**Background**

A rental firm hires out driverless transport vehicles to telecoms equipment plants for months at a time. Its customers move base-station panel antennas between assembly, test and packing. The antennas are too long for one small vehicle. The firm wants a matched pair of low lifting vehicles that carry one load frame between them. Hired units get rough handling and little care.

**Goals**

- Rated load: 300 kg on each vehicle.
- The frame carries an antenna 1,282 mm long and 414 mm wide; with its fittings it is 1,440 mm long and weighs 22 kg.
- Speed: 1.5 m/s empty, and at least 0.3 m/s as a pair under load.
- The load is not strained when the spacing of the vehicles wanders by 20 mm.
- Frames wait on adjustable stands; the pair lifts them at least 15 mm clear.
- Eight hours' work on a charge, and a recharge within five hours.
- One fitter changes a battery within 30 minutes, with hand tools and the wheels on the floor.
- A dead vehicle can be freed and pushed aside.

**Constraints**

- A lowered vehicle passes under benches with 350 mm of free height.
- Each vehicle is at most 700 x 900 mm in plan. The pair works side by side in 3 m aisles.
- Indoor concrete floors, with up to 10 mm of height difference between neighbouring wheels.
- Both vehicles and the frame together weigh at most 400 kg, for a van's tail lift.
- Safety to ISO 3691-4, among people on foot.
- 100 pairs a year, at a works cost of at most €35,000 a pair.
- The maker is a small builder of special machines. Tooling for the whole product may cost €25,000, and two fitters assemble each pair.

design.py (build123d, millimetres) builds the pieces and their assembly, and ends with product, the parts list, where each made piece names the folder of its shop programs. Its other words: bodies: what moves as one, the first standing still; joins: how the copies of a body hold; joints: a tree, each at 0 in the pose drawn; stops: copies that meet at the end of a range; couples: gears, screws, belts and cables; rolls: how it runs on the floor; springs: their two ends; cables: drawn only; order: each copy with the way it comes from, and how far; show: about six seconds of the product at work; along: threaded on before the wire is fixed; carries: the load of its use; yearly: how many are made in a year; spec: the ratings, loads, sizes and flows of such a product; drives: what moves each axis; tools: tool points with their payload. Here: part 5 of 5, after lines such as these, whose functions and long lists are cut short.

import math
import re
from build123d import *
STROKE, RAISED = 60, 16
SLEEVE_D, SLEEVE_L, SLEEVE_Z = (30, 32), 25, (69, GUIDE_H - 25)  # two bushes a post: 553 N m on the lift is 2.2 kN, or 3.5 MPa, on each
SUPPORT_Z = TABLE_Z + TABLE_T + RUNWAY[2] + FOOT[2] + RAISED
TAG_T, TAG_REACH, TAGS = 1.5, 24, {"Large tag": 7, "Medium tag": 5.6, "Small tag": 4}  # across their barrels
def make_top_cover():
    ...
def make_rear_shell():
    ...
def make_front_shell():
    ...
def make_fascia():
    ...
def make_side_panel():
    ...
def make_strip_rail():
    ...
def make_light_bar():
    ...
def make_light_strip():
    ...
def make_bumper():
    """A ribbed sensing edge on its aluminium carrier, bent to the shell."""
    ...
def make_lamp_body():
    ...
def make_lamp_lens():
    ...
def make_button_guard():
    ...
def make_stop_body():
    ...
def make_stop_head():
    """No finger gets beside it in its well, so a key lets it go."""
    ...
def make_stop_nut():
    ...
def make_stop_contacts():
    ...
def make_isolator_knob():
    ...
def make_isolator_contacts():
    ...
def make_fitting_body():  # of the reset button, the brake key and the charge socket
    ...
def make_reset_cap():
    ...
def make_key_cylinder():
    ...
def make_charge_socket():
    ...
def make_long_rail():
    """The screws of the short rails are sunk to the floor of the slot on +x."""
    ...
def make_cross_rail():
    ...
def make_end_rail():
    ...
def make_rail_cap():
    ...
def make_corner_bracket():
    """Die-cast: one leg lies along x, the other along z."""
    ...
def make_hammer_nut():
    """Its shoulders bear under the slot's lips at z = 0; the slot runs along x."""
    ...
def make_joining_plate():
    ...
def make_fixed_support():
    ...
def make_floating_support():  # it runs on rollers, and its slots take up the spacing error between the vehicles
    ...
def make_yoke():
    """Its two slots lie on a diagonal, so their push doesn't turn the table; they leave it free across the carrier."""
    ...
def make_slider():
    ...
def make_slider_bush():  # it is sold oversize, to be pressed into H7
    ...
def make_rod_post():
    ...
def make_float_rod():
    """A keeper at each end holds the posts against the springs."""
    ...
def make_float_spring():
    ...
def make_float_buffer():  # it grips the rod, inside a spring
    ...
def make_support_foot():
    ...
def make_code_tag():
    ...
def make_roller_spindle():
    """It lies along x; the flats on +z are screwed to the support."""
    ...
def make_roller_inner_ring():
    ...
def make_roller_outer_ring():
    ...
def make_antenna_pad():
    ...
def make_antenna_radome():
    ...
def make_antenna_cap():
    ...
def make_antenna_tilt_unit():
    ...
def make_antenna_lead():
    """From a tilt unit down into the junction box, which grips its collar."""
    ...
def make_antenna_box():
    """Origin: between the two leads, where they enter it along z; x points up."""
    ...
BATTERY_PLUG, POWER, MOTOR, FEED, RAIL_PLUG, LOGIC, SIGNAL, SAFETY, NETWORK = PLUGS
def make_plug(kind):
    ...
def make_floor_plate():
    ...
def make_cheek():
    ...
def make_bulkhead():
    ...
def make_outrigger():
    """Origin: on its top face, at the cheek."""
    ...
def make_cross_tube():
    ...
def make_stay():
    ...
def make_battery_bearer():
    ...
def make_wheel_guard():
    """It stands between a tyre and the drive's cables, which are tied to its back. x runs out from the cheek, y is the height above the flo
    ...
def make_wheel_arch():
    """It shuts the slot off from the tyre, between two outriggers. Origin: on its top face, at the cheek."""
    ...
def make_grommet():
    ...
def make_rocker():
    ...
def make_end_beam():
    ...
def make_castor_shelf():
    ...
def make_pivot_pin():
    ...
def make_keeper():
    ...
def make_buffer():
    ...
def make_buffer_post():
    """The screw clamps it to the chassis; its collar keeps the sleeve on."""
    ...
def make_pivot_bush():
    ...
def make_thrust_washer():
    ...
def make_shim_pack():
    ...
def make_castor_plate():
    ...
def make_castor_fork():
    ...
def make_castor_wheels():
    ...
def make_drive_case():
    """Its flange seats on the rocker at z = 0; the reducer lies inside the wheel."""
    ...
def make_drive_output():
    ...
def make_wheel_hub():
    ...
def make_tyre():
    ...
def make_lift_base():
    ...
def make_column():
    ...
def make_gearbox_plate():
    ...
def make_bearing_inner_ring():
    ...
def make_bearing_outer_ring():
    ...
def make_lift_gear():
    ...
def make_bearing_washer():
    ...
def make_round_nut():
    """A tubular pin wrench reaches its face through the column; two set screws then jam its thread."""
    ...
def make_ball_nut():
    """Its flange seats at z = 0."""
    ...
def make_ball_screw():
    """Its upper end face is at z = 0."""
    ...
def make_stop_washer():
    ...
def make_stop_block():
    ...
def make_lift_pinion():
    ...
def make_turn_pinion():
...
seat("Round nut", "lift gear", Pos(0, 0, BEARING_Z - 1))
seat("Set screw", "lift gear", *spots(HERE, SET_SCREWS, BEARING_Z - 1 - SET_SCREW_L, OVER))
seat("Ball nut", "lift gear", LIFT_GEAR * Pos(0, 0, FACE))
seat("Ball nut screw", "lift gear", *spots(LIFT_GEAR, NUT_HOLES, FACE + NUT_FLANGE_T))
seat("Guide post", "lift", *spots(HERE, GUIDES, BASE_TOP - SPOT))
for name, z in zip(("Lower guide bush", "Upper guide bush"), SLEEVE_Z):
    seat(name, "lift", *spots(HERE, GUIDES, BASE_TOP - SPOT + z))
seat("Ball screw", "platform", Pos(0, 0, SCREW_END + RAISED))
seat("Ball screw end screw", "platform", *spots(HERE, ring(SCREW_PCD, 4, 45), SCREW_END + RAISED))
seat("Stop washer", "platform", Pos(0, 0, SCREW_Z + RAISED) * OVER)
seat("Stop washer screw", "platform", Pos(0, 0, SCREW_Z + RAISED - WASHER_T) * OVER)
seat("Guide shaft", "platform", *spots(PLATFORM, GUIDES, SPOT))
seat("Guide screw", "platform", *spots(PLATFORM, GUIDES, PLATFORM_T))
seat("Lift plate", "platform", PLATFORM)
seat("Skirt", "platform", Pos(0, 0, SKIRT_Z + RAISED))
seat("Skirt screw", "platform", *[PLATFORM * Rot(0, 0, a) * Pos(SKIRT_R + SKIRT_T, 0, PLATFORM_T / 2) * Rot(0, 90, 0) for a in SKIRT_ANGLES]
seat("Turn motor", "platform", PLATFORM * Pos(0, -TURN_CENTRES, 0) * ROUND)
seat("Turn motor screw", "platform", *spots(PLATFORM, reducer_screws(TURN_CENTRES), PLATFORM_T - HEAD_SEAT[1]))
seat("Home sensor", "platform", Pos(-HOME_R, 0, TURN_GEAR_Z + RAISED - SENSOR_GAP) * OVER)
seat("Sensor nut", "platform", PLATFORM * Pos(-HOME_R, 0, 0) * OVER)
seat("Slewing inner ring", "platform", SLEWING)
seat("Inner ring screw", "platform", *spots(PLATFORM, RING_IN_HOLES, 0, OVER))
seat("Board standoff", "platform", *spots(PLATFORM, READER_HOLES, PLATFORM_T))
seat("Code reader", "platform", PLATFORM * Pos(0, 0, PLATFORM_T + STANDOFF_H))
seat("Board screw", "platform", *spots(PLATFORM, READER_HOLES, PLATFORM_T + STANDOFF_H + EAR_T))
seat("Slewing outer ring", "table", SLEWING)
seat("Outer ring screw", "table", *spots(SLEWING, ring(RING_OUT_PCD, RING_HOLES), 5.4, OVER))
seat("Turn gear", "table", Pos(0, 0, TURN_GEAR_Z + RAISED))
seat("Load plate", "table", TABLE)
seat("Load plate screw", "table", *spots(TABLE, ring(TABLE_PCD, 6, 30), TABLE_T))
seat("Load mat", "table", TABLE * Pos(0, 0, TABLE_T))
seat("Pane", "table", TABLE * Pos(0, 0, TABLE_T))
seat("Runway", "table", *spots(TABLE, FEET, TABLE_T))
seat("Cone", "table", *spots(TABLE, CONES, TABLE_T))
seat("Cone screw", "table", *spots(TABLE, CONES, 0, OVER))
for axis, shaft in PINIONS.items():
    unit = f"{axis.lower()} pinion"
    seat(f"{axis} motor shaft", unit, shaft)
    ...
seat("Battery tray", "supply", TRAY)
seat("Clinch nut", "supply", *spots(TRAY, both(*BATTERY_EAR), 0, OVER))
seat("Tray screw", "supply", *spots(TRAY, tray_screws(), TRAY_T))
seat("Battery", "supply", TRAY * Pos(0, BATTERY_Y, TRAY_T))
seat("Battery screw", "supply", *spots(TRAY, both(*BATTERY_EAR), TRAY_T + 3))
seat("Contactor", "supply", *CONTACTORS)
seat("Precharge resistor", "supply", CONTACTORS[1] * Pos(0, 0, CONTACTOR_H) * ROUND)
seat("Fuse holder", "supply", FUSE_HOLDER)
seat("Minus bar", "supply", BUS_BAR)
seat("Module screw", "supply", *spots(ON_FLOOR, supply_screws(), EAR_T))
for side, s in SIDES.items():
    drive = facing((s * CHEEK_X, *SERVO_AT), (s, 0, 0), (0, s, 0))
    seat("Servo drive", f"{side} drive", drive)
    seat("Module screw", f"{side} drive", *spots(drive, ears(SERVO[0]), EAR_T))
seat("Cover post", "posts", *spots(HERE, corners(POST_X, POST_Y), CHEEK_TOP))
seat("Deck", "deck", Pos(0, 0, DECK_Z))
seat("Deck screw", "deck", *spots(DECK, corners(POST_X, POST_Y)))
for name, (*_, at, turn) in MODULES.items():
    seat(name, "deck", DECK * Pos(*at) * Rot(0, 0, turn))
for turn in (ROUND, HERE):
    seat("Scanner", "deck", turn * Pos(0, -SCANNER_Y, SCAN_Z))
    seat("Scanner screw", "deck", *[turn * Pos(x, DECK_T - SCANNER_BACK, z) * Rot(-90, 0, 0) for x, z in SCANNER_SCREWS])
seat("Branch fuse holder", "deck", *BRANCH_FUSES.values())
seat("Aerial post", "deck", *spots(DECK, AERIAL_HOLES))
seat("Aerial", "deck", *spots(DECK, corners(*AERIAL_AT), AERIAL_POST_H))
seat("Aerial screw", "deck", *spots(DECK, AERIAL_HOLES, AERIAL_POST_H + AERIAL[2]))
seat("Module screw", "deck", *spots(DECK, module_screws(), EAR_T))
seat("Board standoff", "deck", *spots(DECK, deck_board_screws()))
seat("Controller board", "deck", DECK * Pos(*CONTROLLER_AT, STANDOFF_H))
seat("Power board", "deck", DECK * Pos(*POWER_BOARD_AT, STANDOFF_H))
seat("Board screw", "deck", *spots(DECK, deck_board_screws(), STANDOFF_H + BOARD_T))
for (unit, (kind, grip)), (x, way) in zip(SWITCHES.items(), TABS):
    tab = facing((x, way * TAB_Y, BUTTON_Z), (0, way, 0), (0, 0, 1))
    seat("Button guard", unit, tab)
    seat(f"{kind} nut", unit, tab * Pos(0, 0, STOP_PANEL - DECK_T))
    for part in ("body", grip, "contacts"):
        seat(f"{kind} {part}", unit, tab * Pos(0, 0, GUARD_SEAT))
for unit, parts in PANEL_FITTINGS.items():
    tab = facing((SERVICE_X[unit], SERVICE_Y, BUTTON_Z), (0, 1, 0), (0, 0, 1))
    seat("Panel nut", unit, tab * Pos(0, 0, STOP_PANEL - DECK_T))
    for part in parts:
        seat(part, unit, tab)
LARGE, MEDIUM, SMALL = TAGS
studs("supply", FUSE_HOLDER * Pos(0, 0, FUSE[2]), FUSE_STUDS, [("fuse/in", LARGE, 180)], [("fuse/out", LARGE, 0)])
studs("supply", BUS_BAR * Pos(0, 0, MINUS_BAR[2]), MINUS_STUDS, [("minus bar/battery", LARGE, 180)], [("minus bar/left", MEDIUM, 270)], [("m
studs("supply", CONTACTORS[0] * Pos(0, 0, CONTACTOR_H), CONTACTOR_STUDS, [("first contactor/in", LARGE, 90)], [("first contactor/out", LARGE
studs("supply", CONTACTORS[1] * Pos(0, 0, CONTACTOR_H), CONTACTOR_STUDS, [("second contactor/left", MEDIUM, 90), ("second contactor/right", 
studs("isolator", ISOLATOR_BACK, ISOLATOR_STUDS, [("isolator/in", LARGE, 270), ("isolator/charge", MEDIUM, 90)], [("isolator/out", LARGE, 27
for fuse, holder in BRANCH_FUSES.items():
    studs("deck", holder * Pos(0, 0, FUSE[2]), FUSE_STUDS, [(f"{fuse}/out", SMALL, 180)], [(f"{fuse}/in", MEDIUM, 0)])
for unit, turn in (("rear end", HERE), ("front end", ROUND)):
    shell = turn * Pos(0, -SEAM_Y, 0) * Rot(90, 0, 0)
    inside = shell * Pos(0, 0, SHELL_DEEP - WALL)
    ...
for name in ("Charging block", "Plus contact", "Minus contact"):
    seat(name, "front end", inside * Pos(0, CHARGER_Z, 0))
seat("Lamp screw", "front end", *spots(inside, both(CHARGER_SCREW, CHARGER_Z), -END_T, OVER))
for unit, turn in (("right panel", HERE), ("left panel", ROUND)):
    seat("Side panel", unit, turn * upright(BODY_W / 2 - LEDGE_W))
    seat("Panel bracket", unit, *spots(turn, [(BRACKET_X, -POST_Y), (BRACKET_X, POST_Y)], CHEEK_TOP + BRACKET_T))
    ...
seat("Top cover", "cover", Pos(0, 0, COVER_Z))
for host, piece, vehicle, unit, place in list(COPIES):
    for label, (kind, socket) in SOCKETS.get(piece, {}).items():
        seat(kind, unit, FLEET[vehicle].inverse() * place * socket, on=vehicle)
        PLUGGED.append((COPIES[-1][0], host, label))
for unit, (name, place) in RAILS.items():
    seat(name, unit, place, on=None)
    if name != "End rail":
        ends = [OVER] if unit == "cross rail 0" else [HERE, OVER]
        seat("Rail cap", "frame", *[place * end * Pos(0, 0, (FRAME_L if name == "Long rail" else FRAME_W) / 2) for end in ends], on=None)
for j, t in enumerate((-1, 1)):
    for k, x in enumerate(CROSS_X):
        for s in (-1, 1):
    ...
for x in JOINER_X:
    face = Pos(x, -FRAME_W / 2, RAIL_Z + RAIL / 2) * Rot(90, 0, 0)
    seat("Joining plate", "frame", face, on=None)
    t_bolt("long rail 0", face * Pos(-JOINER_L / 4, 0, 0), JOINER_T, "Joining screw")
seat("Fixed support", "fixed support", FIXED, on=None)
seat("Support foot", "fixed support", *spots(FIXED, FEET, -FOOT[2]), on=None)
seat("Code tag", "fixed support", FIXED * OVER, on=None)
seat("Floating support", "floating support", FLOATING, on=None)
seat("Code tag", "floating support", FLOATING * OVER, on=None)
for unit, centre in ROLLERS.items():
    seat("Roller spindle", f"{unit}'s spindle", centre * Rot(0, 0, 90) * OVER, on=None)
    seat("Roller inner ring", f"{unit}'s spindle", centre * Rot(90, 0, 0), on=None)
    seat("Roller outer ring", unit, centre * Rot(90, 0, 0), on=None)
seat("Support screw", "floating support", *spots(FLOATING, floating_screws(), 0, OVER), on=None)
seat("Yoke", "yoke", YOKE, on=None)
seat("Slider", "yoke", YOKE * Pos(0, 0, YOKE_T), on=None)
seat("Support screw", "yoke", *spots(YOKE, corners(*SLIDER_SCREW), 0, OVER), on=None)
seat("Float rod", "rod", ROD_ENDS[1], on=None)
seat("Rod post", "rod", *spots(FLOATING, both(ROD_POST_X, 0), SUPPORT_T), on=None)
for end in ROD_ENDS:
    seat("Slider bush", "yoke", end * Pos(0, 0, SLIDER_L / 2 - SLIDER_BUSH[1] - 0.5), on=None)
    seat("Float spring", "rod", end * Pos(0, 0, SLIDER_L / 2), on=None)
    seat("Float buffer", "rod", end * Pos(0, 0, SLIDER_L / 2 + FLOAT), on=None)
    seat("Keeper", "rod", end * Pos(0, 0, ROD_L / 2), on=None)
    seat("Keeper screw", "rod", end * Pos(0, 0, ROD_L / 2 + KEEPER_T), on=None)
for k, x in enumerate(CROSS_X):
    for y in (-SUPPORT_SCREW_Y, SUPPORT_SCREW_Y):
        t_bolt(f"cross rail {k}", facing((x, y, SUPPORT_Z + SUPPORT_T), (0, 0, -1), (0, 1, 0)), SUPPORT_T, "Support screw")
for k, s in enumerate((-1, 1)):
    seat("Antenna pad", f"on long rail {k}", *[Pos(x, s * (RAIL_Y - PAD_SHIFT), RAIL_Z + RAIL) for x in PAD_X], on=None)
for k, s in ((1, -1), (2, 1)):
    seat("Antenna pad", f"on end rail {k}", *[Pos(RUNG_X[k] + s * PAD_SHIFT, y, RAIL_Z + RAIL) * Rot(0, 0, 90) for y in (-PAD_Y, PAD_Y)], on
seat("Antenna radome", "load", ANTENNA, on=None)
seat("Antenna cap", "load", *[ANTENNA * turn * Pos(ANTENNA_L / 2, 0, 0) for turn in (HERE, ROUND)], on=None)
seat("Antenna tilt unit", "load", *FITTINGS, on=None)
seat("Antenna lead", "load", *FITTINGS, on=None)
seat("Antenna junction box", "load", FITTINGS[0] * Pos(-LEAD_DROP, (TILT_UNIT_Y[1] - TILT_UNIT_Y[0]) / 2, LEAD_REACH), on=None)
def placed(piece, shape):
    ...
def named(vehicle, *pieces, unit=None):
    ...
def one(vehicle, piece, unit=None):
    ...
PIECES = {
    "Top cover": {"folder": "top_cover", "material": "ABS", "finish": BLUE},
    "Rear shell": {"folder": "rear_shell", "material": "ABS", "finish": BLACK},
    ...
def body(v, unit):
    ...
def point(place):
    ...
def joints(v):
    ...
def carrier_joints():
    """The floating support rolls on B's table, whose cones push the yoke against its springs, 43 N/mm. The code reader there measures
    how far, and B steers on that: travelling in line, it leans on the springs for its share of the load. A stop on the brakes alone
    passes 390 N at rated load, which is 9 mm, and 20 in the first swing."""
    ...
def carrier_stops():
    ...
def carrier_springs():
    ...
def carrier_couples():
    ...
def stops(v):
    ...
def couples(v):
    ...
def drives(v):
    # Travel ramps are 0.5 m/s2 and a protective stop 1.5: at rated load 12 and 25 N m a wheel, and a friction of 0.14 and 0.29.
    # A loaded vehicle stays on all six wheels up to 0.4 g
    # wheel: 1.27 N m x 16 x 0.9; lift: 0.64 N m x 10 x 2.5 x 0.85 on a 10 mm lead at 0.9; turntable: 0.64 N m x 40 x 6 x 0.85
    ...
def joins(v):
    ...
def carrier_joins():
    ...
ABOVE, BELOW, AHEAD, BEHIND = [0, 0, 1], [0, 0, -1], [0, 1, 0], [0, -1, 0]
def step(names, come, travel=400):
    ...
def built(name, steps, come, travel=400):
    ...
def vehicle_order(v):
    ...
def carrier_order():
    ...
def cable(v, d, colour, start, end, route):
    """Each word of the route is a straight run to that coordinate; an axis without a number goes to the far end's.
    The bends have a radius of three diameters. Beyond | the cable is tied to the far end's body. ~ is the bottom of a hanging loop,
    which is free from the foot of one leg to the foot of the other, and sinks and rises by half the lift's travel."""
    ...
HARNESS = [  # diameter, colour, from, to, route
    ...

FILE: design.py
    (3, "grey", "power board/controller", "controller board/power board", "z226 x-16 x-10y208 x-2 x10z x198 y-182 x180 x168z226 x y z"),
    (3, "grey", "battery/bus", "controller board/battery", "x-130 z160 y196z168 z182 x118 x128z172 x174 y-140 z232 y-222 xy-240 y z"),
    (3, "grey", "computer/bus", "controller board/computer", "y-214 y-208z213 y-194 x94 z233 y x z"),
    (3, "grey", "lower limit", "controller board/lower limit", "z107 x159 z157 y37 x163y31 y-175 x133 z227 y x z"),
    (3, "grey", "upper limit", "controller board/upper limit", "x53y53 x156 y34 z176 x182 y-142 z200 xz206 z230 y z"),
    (3, "grey", "home", "controller board/home", "z155 ~y-88 z195 y-112 x-140 x-146z192 x-160 y-170 y-180z202 y-194 x112 z236 x y z"),
    (3, "grey", "rear left lamp/signal", "controller board/rear left lamp", "y-366 z46 x-108 y-264 z112 x54 y-186 z172 x88 z232 y x z"),
    (3, "grey", "rear right lamp/signal", "controller board/rear right lamp", "y-226 z166 y-192 x116 z228 y x z"),
    (3, "grey", "front left lamp/signal", "controller board/front left lamp", "y366 z154 y160 z176 x-172 y-144 z226 y-198 x-54 y-280 x y z"),
    (3, "grey", "front right lamp/signal", "controller board/front right lamp", "y370 x120y354 y188 z152 x164 y-176 x98 z226 y-306 xy-312 y z"),
    (2, "grey", "left strip", "controller board/left strip", "y158 x-280y168 y178 z234 x-262 y-194 z222 x78 y-304 x y z"),
    (2, "grey", "right strip", "controller board/right strip", "y-158 x280y-168 y-246 z230 x188 y x z"),
    (3, "grey", "speaker/signal", "controller board/speaker", "x192 y-142 y-154z220 y-194 y-200z226 y x z"),
    # 12 V, network and aerials
    (4, "black", "logic converter/computer", "computer/supply", "x-197 y-187 x-169 x-157y-199 x-147 x-141z x y"),
    (3, "black", "logic converter/radio", "radio module/supply", "x-203 y-158 x y"),
    (3, "black", "logic converter/switch", "ethernet switch/supply", "x-188 y-176 z236 y-196 x64 x78y-182 x z y"),
    (4, "blue", "computer/network", "ethernet switch/computer", "y-195 x-57 x-51z x85 x97y-183 x131 x151y-163 x y"),
    (4, "blue", "radio module/network", "ethernet switch/radio", "y-168 y-160z200 y-142 x-175 y-202 x-81 x-71y-210 x143 y-154 x161 x171z208 x y-170 y-176z y"),
    (4, "blue", "front scanner/network", "ethernet switch/front scanner", "y262 x170 z200 x206 y126 x218y114 y-144 xy-154 y-166 y-174z y"),
    (4, "blue", "rear scanner/network", "ethernet switch/rear scanner", "y-264 y-258z y-204 x151 y-168 x y"),
    (4, "blue", "camera/signal", "computer/camera", "y314 y302z220 y282 x-124 y200 x-194 y-188 x-164 x-152z x-118 y-206 xy-214 y"),
    (3, "blue", "code reader/signal", "computer/reader", "z232 x135 z155 ~y62 z195 x166 z172 y-182 x50 x42y-190 x-22 z x y"),
    (2, "black", "aerial 1", "radio module/2", "z200 x42 y252 x-268 y-262 x-238 x-232z x y"),
    (2, "black", "aerial 2", "radio module/1", "z234 x-254 y-262 x z y"),
    (2, "black", "aerial 3", "radio module/3", "z x y"),
    (2, "black", "aerial 4", "radio module/4", "z202 y-280 x-54 z242 x-142 z x y"),
]

BODIES = {"chassis A": []}
for copy, _, vehicle, unit, _ in COPIES:
    BODIES.setdefault(body(vehicle, unit), []).append(copy)

if __name__ == "__main__":
    assembly = Compound(children=[
        *placed("Top cover", make_top_cover()),  # Top cover
        *placed("Rear shell", make_rear_shell()),  # Rear shell
        *placed("Front shell", make_front_shell()),  # Front shell
        *placed("Fascia", make_fascia()),  # Fascia
        *placed("Side panel", make_side_panel()),  # Side panel
        *placed("Light bar", make_light_bar()),  # Light bar
        *placed("Strip rail", make_strip_rail()),  # Strip rail
        *placed("Button guard", make_button_guard()),  # Button guard
        *placed("Floor plate", make_floor_plate()),  # Floor plate
        *placed("Cheek", make_cheek()),  # Cheek
        *placed("Bulkhead", make_bulkhead()),  # Bulkhead
        *placed("Outrigger", make_outrigger()),  # Outrigger
        *placed("Cross tube", make_cross_tube()),  # Cross tube
        *placed("Stay", make_stay()),  # Stay
        *placed("Battery bearer", make_battery_bearer()),  # Battery bearer
        *placed("Wheel guard", make_wheel_guard()),  # Wheel guard
        *placed("Wheel arch", make_wheel_arch()),  # Wheel arch
        *placed("Rocker", make_rocker()),  # Rocker
        *placed("End beam", make_end_beam()),  # End beam
        *placed("Castor shelf", make_castor_shelf()),  # Castor shelf
        *placed("Pivot pin", make_pivot_pin()),  # Pivot pin
        *placed("Keeper", make_keeper()),  # Keeper
        *placed("Buffer", make_buffer()),  # Buffer
        *placed("Buffer post", make_buffer_post()),  # Buffer post
        *placed("Wheel hub", make_wheel_hub()),  # Wheel hub
        *placed("Tyre", make_tyre()),  # Tyre
        *placed("Lift base", make_lift_base()),  # Lift base
        *placed("Column", make_column()),  # Column
        *placed("Gearbox plate", make_gearbox_plate()),  # Gearbox plate
        *placed("Lift gear", make_lift_gear()),  # Lift gear
        *placed("Round nut", make_round_nut()),  # Round nut
        *placed("Lift pinion", make_lift_pinion()),  # Lift pinion
        *placed("Pinion washer", make_pinion_washer()),  # Pinion washer
        *placed("Stop washer", make_stop_washer()),  # Stop washer
        *placed("Stop block", make_stop_block()),  # Stop block
        *placed("Guide post", make_guide_post()),  # Guide post
        *placed("Guide shaft", make_guide_shaft()),  # Guide shaft
        *placed("Lift plate", make_lift_plate()),  # Lift plate
        *placed("Skirt", make_skirt()),  # Skirt
        *placed("Turn gear", make_turn_gear()),  # Turn gear
        *placed("Turn pinion", make_turn_pinion()),  # Turn pinion
        *placed("Load plate", make_load_plate()),  # Load plate
        *placed("Load mat", make_load_mat()),  # Load mat
        *placed("Runway", make_runway()),  # Runway
        *placed("Pane", make_pane()),  # Pane
        *placed("Cone", make_cone()),  # Cone
        *placed("End frame", make_end_frame()),  # End frame
        *placed("Panel bracket", make_panel_bracket()),  # Panel bracket
        *placed("Battery tray", make_battery_tray()),  # Battery tray
        *placed("Deck", make_deck()),  # Deck
        *placed("Controller board", make_controller_board()),  # Controller board
        *placed("Power board", make_power_board()),  # Power board
        *placed("Long rail", make_long_rail()),  # Long rail
        *placed("Cross rail", make_cross_rail()),  # Cross rail
        *placed("End rail", make_end_rail()),  # End rail
        *placed("Joining plate", make_joining_plate()),  # Joining plate
        *placed("Fixed support", make_fixed_support()),  # Fixed support
        *placed("Floating support", make_floating_support()),  # Floating support
        *placed("Support foot", make_support_foot()),  # Support foot
        *placed("Roller spindle", make_roller_spindle()),  # Roller spindle
        *placed("Yoke", make_yoke()),  # Yoke
        *placed("Slider", make_slider()),  # Slider
        *placed("Rod post", make_rod_post()),  # Rod post
        *placed("Float rod", make_float_rod()),  # Float rod
        *placed("Float spring", make_float_spring()),  # Float spring
        *placed("Float buffer", make_float_buffer()),  # Float buffer
        *placed("Antenna pad", make_antenna_pad()),  # Antenna pad
        *placed("Wheel drive case", make_drive_case()),  # Wheel drive case
        *placed("Wheel drive output", make_drive_output()),  # Wheel drive output
        *placed("Lift motor", make_lift_motor()),  # Lift motor
        *placed("Lift motor shaft", make_motor_shaft()),  # Lift motor shaft
        *placed("Turn motor", make_turn_motor()),  # Turn motor
        *placed("Turn motor shaft", make_motor_shaft()),  # Turn motor shaft
        *placed("Castor plate", make_castor_plate()),  # Castor plate
        *placed("Castor fork", make_castor_fork()),  # Castor fork
        *placed("Castor wheels", make_castor_wheels()),  # Castor wheels
        *placed("Pivot bush", make_pivot_bush()),  # Pivot bush
        *placed("Thrust washer", make_thrust_washer()),  # Thrust washer
        *placed("Shim pack", make_shim_pack()),  # Shim pack
        *placed("Ball screw", make_ball_screw()),  # Ball screw
        *placed("Ball nut", make_ball_nut()),  # Ball nut
        *placed("Lift bearing outer ring", make_bearing_outer_ring()),  # Lift bearing outer ring
        *placed("Lift bearing inner ring", make_bearing_inner_ring()),  # Lift bearing inner ring
        *placed("Bearing washer", make_bearing_washer()),  # Bearing washer
        *placed("Lower guide bush", guide_bush(SLEEVE_D[0])),  # Lower guide bush
        *placed("Upper guide bush", guide_bush(SLEEVE_D[1])),  # Upper guide bush
        *placed("Slider bush", make_slider_bush()),  # Slider bush
        *placed("Roller inner ring", make_roller_inner_ring()),  # Roller inner ring
        *placed("Roller outer ring", make_roller_outer_ring()),  # Roller outer ring
        *placed("Slewing outer ring", make_slewing_outer_ring()),  # Slewing outer ring
        *placed("Slewing inner ring", make_slewing_inner_ring()),  # Slewing inner ring
        *placed("Key", make_key()),  # Key
        *placed("Lower limit sensor", make_long_sensor()),  # Lower limit sensor
        *placed("Upper limit sensor", make_sensor()),  # Upper limit sensor
        *placed("Home sensor", make_sensor()),  # Home sensor
        *placed("Battery", make_battery()),  # Battery
        *placed("Contactor", make_contactor()),  # Contactor
        *placed("Precharge resistor", make_precharge_resistor()),  # Precharge resistor
        *placed("Fuse holder", make_fuse_holder()),  # Fuse holder
        *placed("Branch fuse holder", make_fuse_holder()),  # Branch fuse holder
        *placed("Minus bar", make_minus_bar()),  # Minus bar
        *placed("Servo drive", make_servo_drive()),  # Servo drive
        *placed("Computer", make_computer()),  # Computer
        *placed("Radio module", make_radio_module()),  # Radio module
        *placed("Ethernet switch", make_ethernet_switch()),  # Ethernet switch
        *placed("Safety controller", make_safety_controller()),  # Safety controller
        *placed("Safety radio", make_safety_radio()),  # Safety radio
        *placed("Main converter", make_main_converter()),  # Main converter
        *placed("Logic converter", make_logic_converter()),  # Logic converter
        *placed("Speaker", make_speaker()),  # Speaker
        *placed("Camera", make_camera()),  # Camera
        *placed("Scanner", make_scanner()),  # Scanner
        *placed("Code reader", make_code_reader()),  # Code reader
        *placed("Code tag", make_code_tag()),  # Code tag
        *placed("Aerial", make_aerial()),  # Aerial
        *placed("Stop button body", make_stop_body()),  # Stop button body
        *placed("Stop button head", make_stop_head()),  # Stop button head
        *placed("Stop button nut", make_stop_nut()),  # Stop button nut
        *placed("Stop button contacts", make_stop_contacts()),  # Stop button contacts
        *placed("Isolator body", make_stop_body()),  # Isolator body
        *placed("Isolator knob", make_isolator_knob()),  # Isolator knob
        *placed("Isolator nut", make_stop_nut()),  # Isolator nut
        *placed("Isolator contacts", make_isolator_contacts()),  # Isolator contacts
        *placed("Reset button body", make_fitting_body()),  # Reset button body
        *placed("Reset button cap", make_reset_cap()),  # Reset button cap
        *placed("Brake key body", make_fitting_body()),  # Brake key body
        *placed("Brake key cylinder", make_key_cylinder()),  # Brake key cylinder
        *placed("Charge socket", make_charge_socket()),  # Charge socket
        *placed("Panel nut", make_stop_nut()),  # Panel nut
        *placed("Lamp body", make_lamp_body()),  # Lamp body
        *placed("Lamp lens", make_lamp_lens()),  # Lamp lens
        *placed("Blue light strip", make_light_strip()),  # Blue light strip
        *placed("Green light strip", make_light_strip()),  # Green light strip
        *placed("Bumper", make_bumper()),  # Bumper
        *placed("Charging block", make_charger_block()),  # Charging block
        *placed("Plus contact", make_plus_contact()),  # Plus contact
        *placed("Minus contact", make_minus_contact()),  # Minus contact
        *placed("Battery plug", make_plug(BATTERY_PLUG)),  # Battery plug
        *placed("Power plug", make_plug(POWER)),  # Power plug
        *placed("Motor plug", make_plug(MOTOR)),  # Motor plug
        *placed("Feed plug", make_plug(FEED)),  # Feed plug
        *placed("Rail plug", make_plug(RAIL_PLUG)),  # Rail plug
        *placed("Logic plug", make_plug(LOGIC)),  # Logic plug
        *placed("Signal plug", make_plug(SIGNAL)),  # Signal plug
        *placed("Safety plug", make_plug(SAFETY)),  # Safety plug
        *placed("Network plug", make_plug(NETWORK)),  # Network plug
        *placed("Large tag", make_tag(TAGS[LARGE])),  # Large tag
        *placed("Medium tag", make_tag(TAGS[MEDIUM])),  # Medium tag
        *placed("Small tag", make_tag(TAGS[SMALL])),  # Small tag
        *placed("Stud nut", make_stud_nut()),  # Stud nut
        *placed("Grommet", make_grommet()),  # Grommet
        *placed("Cover post", make_cover_post()),  # Cover post
        *placed("Board standoff", make_board_standoff()),  # Board standoff
        *placed("Aerial post", make_aerial_post()),  # Aerial post
        *placed("Sensor nut", make_sensor_nut()),  # Sensor nut
        *placed("Castor nut", make_lock_nut()),  # Castor nut
        *placed("Clinch nut", make_clinch_nut()),  # Clinch nut
        *placed("Set screw", make_set_screw()),  # Set screw
        *placed("Dowel", make_dowel()),  # Dowel
        *placed("Corner bracket", make_corner_bracket()),  # Corner bracket
        *placed("Hammer nut", make_hammer_nut()),  # Hammer nut

        *placed("Rail cap", make_rail_cap()),  # Rail cap
        *placed("Antenna radome", make_antenna_radome()),  # Antenna radome
        *placed("Antenna cap", make_antenna_cap()),  # Antenna cap
        *placed("Antenna tilt unit", make_antenna_tilt_unit()),  # Antenna tilt unit
        *placed("Antenna lead", make_antenna_lead()),  # Antenna lead
        *placed("Antenna junction box", make_antenna_box()),  # Antenna junction box
        *placed("Pin screw", sunk_screw(6, 12)),  # Pin screw
        *placed("Keeper screw", cap_screw(8, 20)),  # Keeper screw
        *placed("Buffer screw", cap_screw(8, 35)),  # Buffer screw
        *placed("Wheel drive screw", cap_screw(8, 25)),  # Wheel drive screw
        *placed("Wheel screw", cap_screw(8, 20)),  # Wheel screw
        *placed("Castor screw", cap_screw(8, 30)),  # Castor screw
        *placed("Base screw", sunk_screw(8, 16)),  # Base screw
        *placed("Column screw", sunk_screw(6, 25)),  # Column screw
        *placed("Gearbox screw", cap_screw(5, 20)),  # Gearbox screw
        *placed("Stop block screw", cap_screw(8, 25)),  # Stop block screw
        *placed("Lift motor screw", sunk_screw(5, 20)),  # Lift motor screw
        *placed("Ball nut screw", cap_screw(8, 20)),  # Ball nut screw
        *placed("Ball screw end screw", make_shoulder_screw()),  # Ball screw end screw
        *placed("Stop washer screw", sunk_screw(8, 20)),  # Stop washer screw
        *placed("Guide screw", cap_screw(12, 30)),  # Guide screw
        *placed("Skirt screw", button_screw(4, 10)),  # Skirt screw
        *placed("Turn motor screw", cap_screw(5, 16)),  # Turn motor screw
        *placed("Inner ring screw", cap_screw(5, 20)),  # Inner ring screw
        *placed("Outer ring screw", cap_screw(5, 25)),  # Outer ring screw
        *placed("Load plate screw", sunk_screw(8, 25)),  # Load plate screw
        *placed("Cone screw", sunk_screw(8, 20)),  # Cone screw
        *placed("Pinion screw", sunk_screw(5, 16)),  # Pinion screw
        *placed("Tray screw", button_screw(6, 12)),  # Tray screw
        *placed("Battery screw", cap_screw(5, 10)),  # Battery screw
        *placed("Module screw", cap_screw(4, 8)),  # Module screw
        *placed("Board screw", cap_screw(3, 6)),  # Board screw
        *placed("Scanner screw", cap_screw(5, 10)),  # Scanner screw
        *placed("Aerial screw", button_screw(4, 8)),  # Aerial screw
        *placed("Deck screw", button_screw(6, 12)),  # Deck screw
        *placed("Panel screw", button_screw(6, 12)),  # Panel screw
        *placed("End screw", cap_screw(6, 10)),  # End screw
        *placed("Shell screw", button_screw(4, 8)),  # Shell screw
        *placed("Lamp screw", button_screw(4, 8)),  # Lamp screw
        *placed("Bumper screw", cap_screw(5, 12)),  # Bumper screw
        *placed("Cover screw", button_screw(4, 10)),  # Cover screw
        *placed("Frame screw", cap_screw(6, 16)),  # Frame screw
        *placed("Rail screw", cap_screw(8, 45)),  # Rail screw
        *placed("Joining screw", button_screw(6, 14)),  # Joining screw
        *placed("Support screw", sunk_screw(6, 16)),  # Support screw
    ])

product = {
    "name": "Paired 5G lifting AGVs with a carrier frame",
    "yearly": 100,
    "pieces": PIECES,
    "bodies": BODIES,
    "joins": [*joins("A"), *joins("B"), *carrier_joins()],
    "joints": [*joints("A"), *carrier_joints(), *joints("B")],
    "stops": [*stops("A"), *stops("B"), *carrier_stops()],
    "springs": carrier_springs(),
    "couples": [*couples("A"), *couples("B"), *carrier_couples()],
    "drives": [*drives("A"), *drives("B")],
    "tools": [{"on": one(v, "Load plate"), "at": point(FLEET[v] * Pos(0, 0, SUPPORT_Z)), "payload_kg": 300} for v in FLEET],
    "rolls": {"along": [0, 1, 0], "wheels": [[body(v, unit), name] for name, piece, v, unit, _ in COPIES if piece in ("Tyre", "Castor wheels")]},
    # Rails of each vehicle:
    #   48 V, 60 A fuse: LiFePO4 pack, 30 Ah, by the fuse and the isolator (10 mm2); its return is the minus bar
    #   48 V drive bus, 25 A rated, 55 A peak: two contactors in series (6 mm2 to each drive). The first closes, a 220 ohm resistor
    #     across the second fills the drives, then the second closes; nothing bridges the first
    #   48 V, 15 A fuse behind the isolator: the power board (1.5 mm2, on an XT60)
    #   24 V, 8 A: main converter, fused 5 A on the power board; feeds the controller board and, by a resettable fuse each, the safety
    #     controller (with the scanners, the safety radio, the coils and the brakes), each drive's logic, the lights, the speaker and the sensors
    #   12 V, 5 A: logic converter, fused 2 A on the power board; feeds the computer (with camera and code reader), the 5G module and the switch
    #   charging, 8 A: the contacts and the hand socket each pass an ideal diode on the power board, so they are dead until fed; then a
    #     10 A fuse, a lead of its own and a second 15 A fuse to the pack's stud of the isolator. Switched off, a vehicle charges with all loads dead
    # Left drive: left wheel (400 W, 11 A, 30 A peak) and turntable (200 W, 6 A, 12 A peak). Right drive: right wheel and lift, likewise.
    #   Each motor has an orange cable (three phases of 1.5 mm2, and the pair of its 24 V brake) and a green one for its encoder.
    #   Each drive has a grey cable from the controller board (CAN, 24 V) and a yellow one from the safety controller (two channels each
    #   of safe stop 1 and safe torque off, and a pair for each of its two brakes).
    # Safety controller, on yellow cables: both stop buttons (2 NC each), both sensing edges, a scanner at each end, both wheels' speed encoders,
    #   the hand socket's pilot (2 NC), the reset button, the brake key, the safety radio, and the lower limit by the controller board.
    #   Stop: the drives ramp down at 1.5 m/s2, watched by the speed encoders. At rest, after 1.1 s, or as soon as the ramp is missed, it takes
    #     the torque off, drops both contactors and closes the brakes; it reads the mirror contacts back.
    #   Brakes: it feeds each of the four by itself, breaks both poles and reads them back; the drives try each brake at every start. They close
    #     on a moving vehicle only after a fault, and then take about 100 J each. The key frees the wheel brakes through it, with the bus cut.
    #   Speed: it allows 1.5 m/s with the lift down, 1.0 with the lift up and 0.4 as a pair, where the radio's 50 ms are 20 mm or 0.94 degrees.
    #   Fields: it switches them by the two wheels' speed and direction, to 1.4, 0.8 and 0.3 m ahead at those speeds and 0.15 m to each side.
    #     While the pair travels they reach 0.4 m to each side, and overlap in the lane under the carrier; the partner stands 0.45 m ahead or
    #     0.63 m beside. Under 0.05 m/s, for docking, the leading field is muted and the edge alone guards.
    #   A plug in the hand socket holds the stop. The two safety radios are paired: a stop on either vehicle, or 50 ms of silence, stops both.
    #     Only the reset button starts a vehicle again.
    # Controller board: lower and upper limit and home sensors, four lamps, two strips, speaker, the pack's CAN, pack and dock voltage. No fan.
    # Leads cross the scan slot only behind both scanners' fields, where |x| + |y| is less than SCANNER_Y. None is fixed to the cover.
    # They are tied to the chassis, the wheel guards and the deck every 100 mm; the ties are not drawn
    "cables": [cable(v, *lead) for v in FLEET for lead in HARNESS],
    "order": [
        *vehicle_order("A"),
        *built("carrier", carrier_order(), ABOVE),
        *built("vehicle B", vehicle_order("B"), BELOW),  # both vehicles drive under the carrier on its stands and lift it
        step(named(None, unit="load"), ABOVE),
    ],
    "show": [
        {"move": {"lift A": -RAISED, "lift B": -RAISED}, "seconds": 0.8},
        {"move": {"lift A": STROKE - RAISED, "lift B": STROKE - RAISED}, "seconds": 1.2},
        {"move": {"roll": -500}, "seconds": 1.5},
        {"move": {"turntable A": 30}, "seconds": 1.2},  # B drives round A; its wheels are not turned here
        {"move": {"turntable B": 180}, "seconds": 1.8},  # B turns on the spot under the load; nor are they here
    ],
    "carries": [{"on": [one(v, "Load plate")], "newtons": 2940} for v in FLEET],
    "spec": {"grams": 357000, "volts": 48, "run_hours": 8},
}
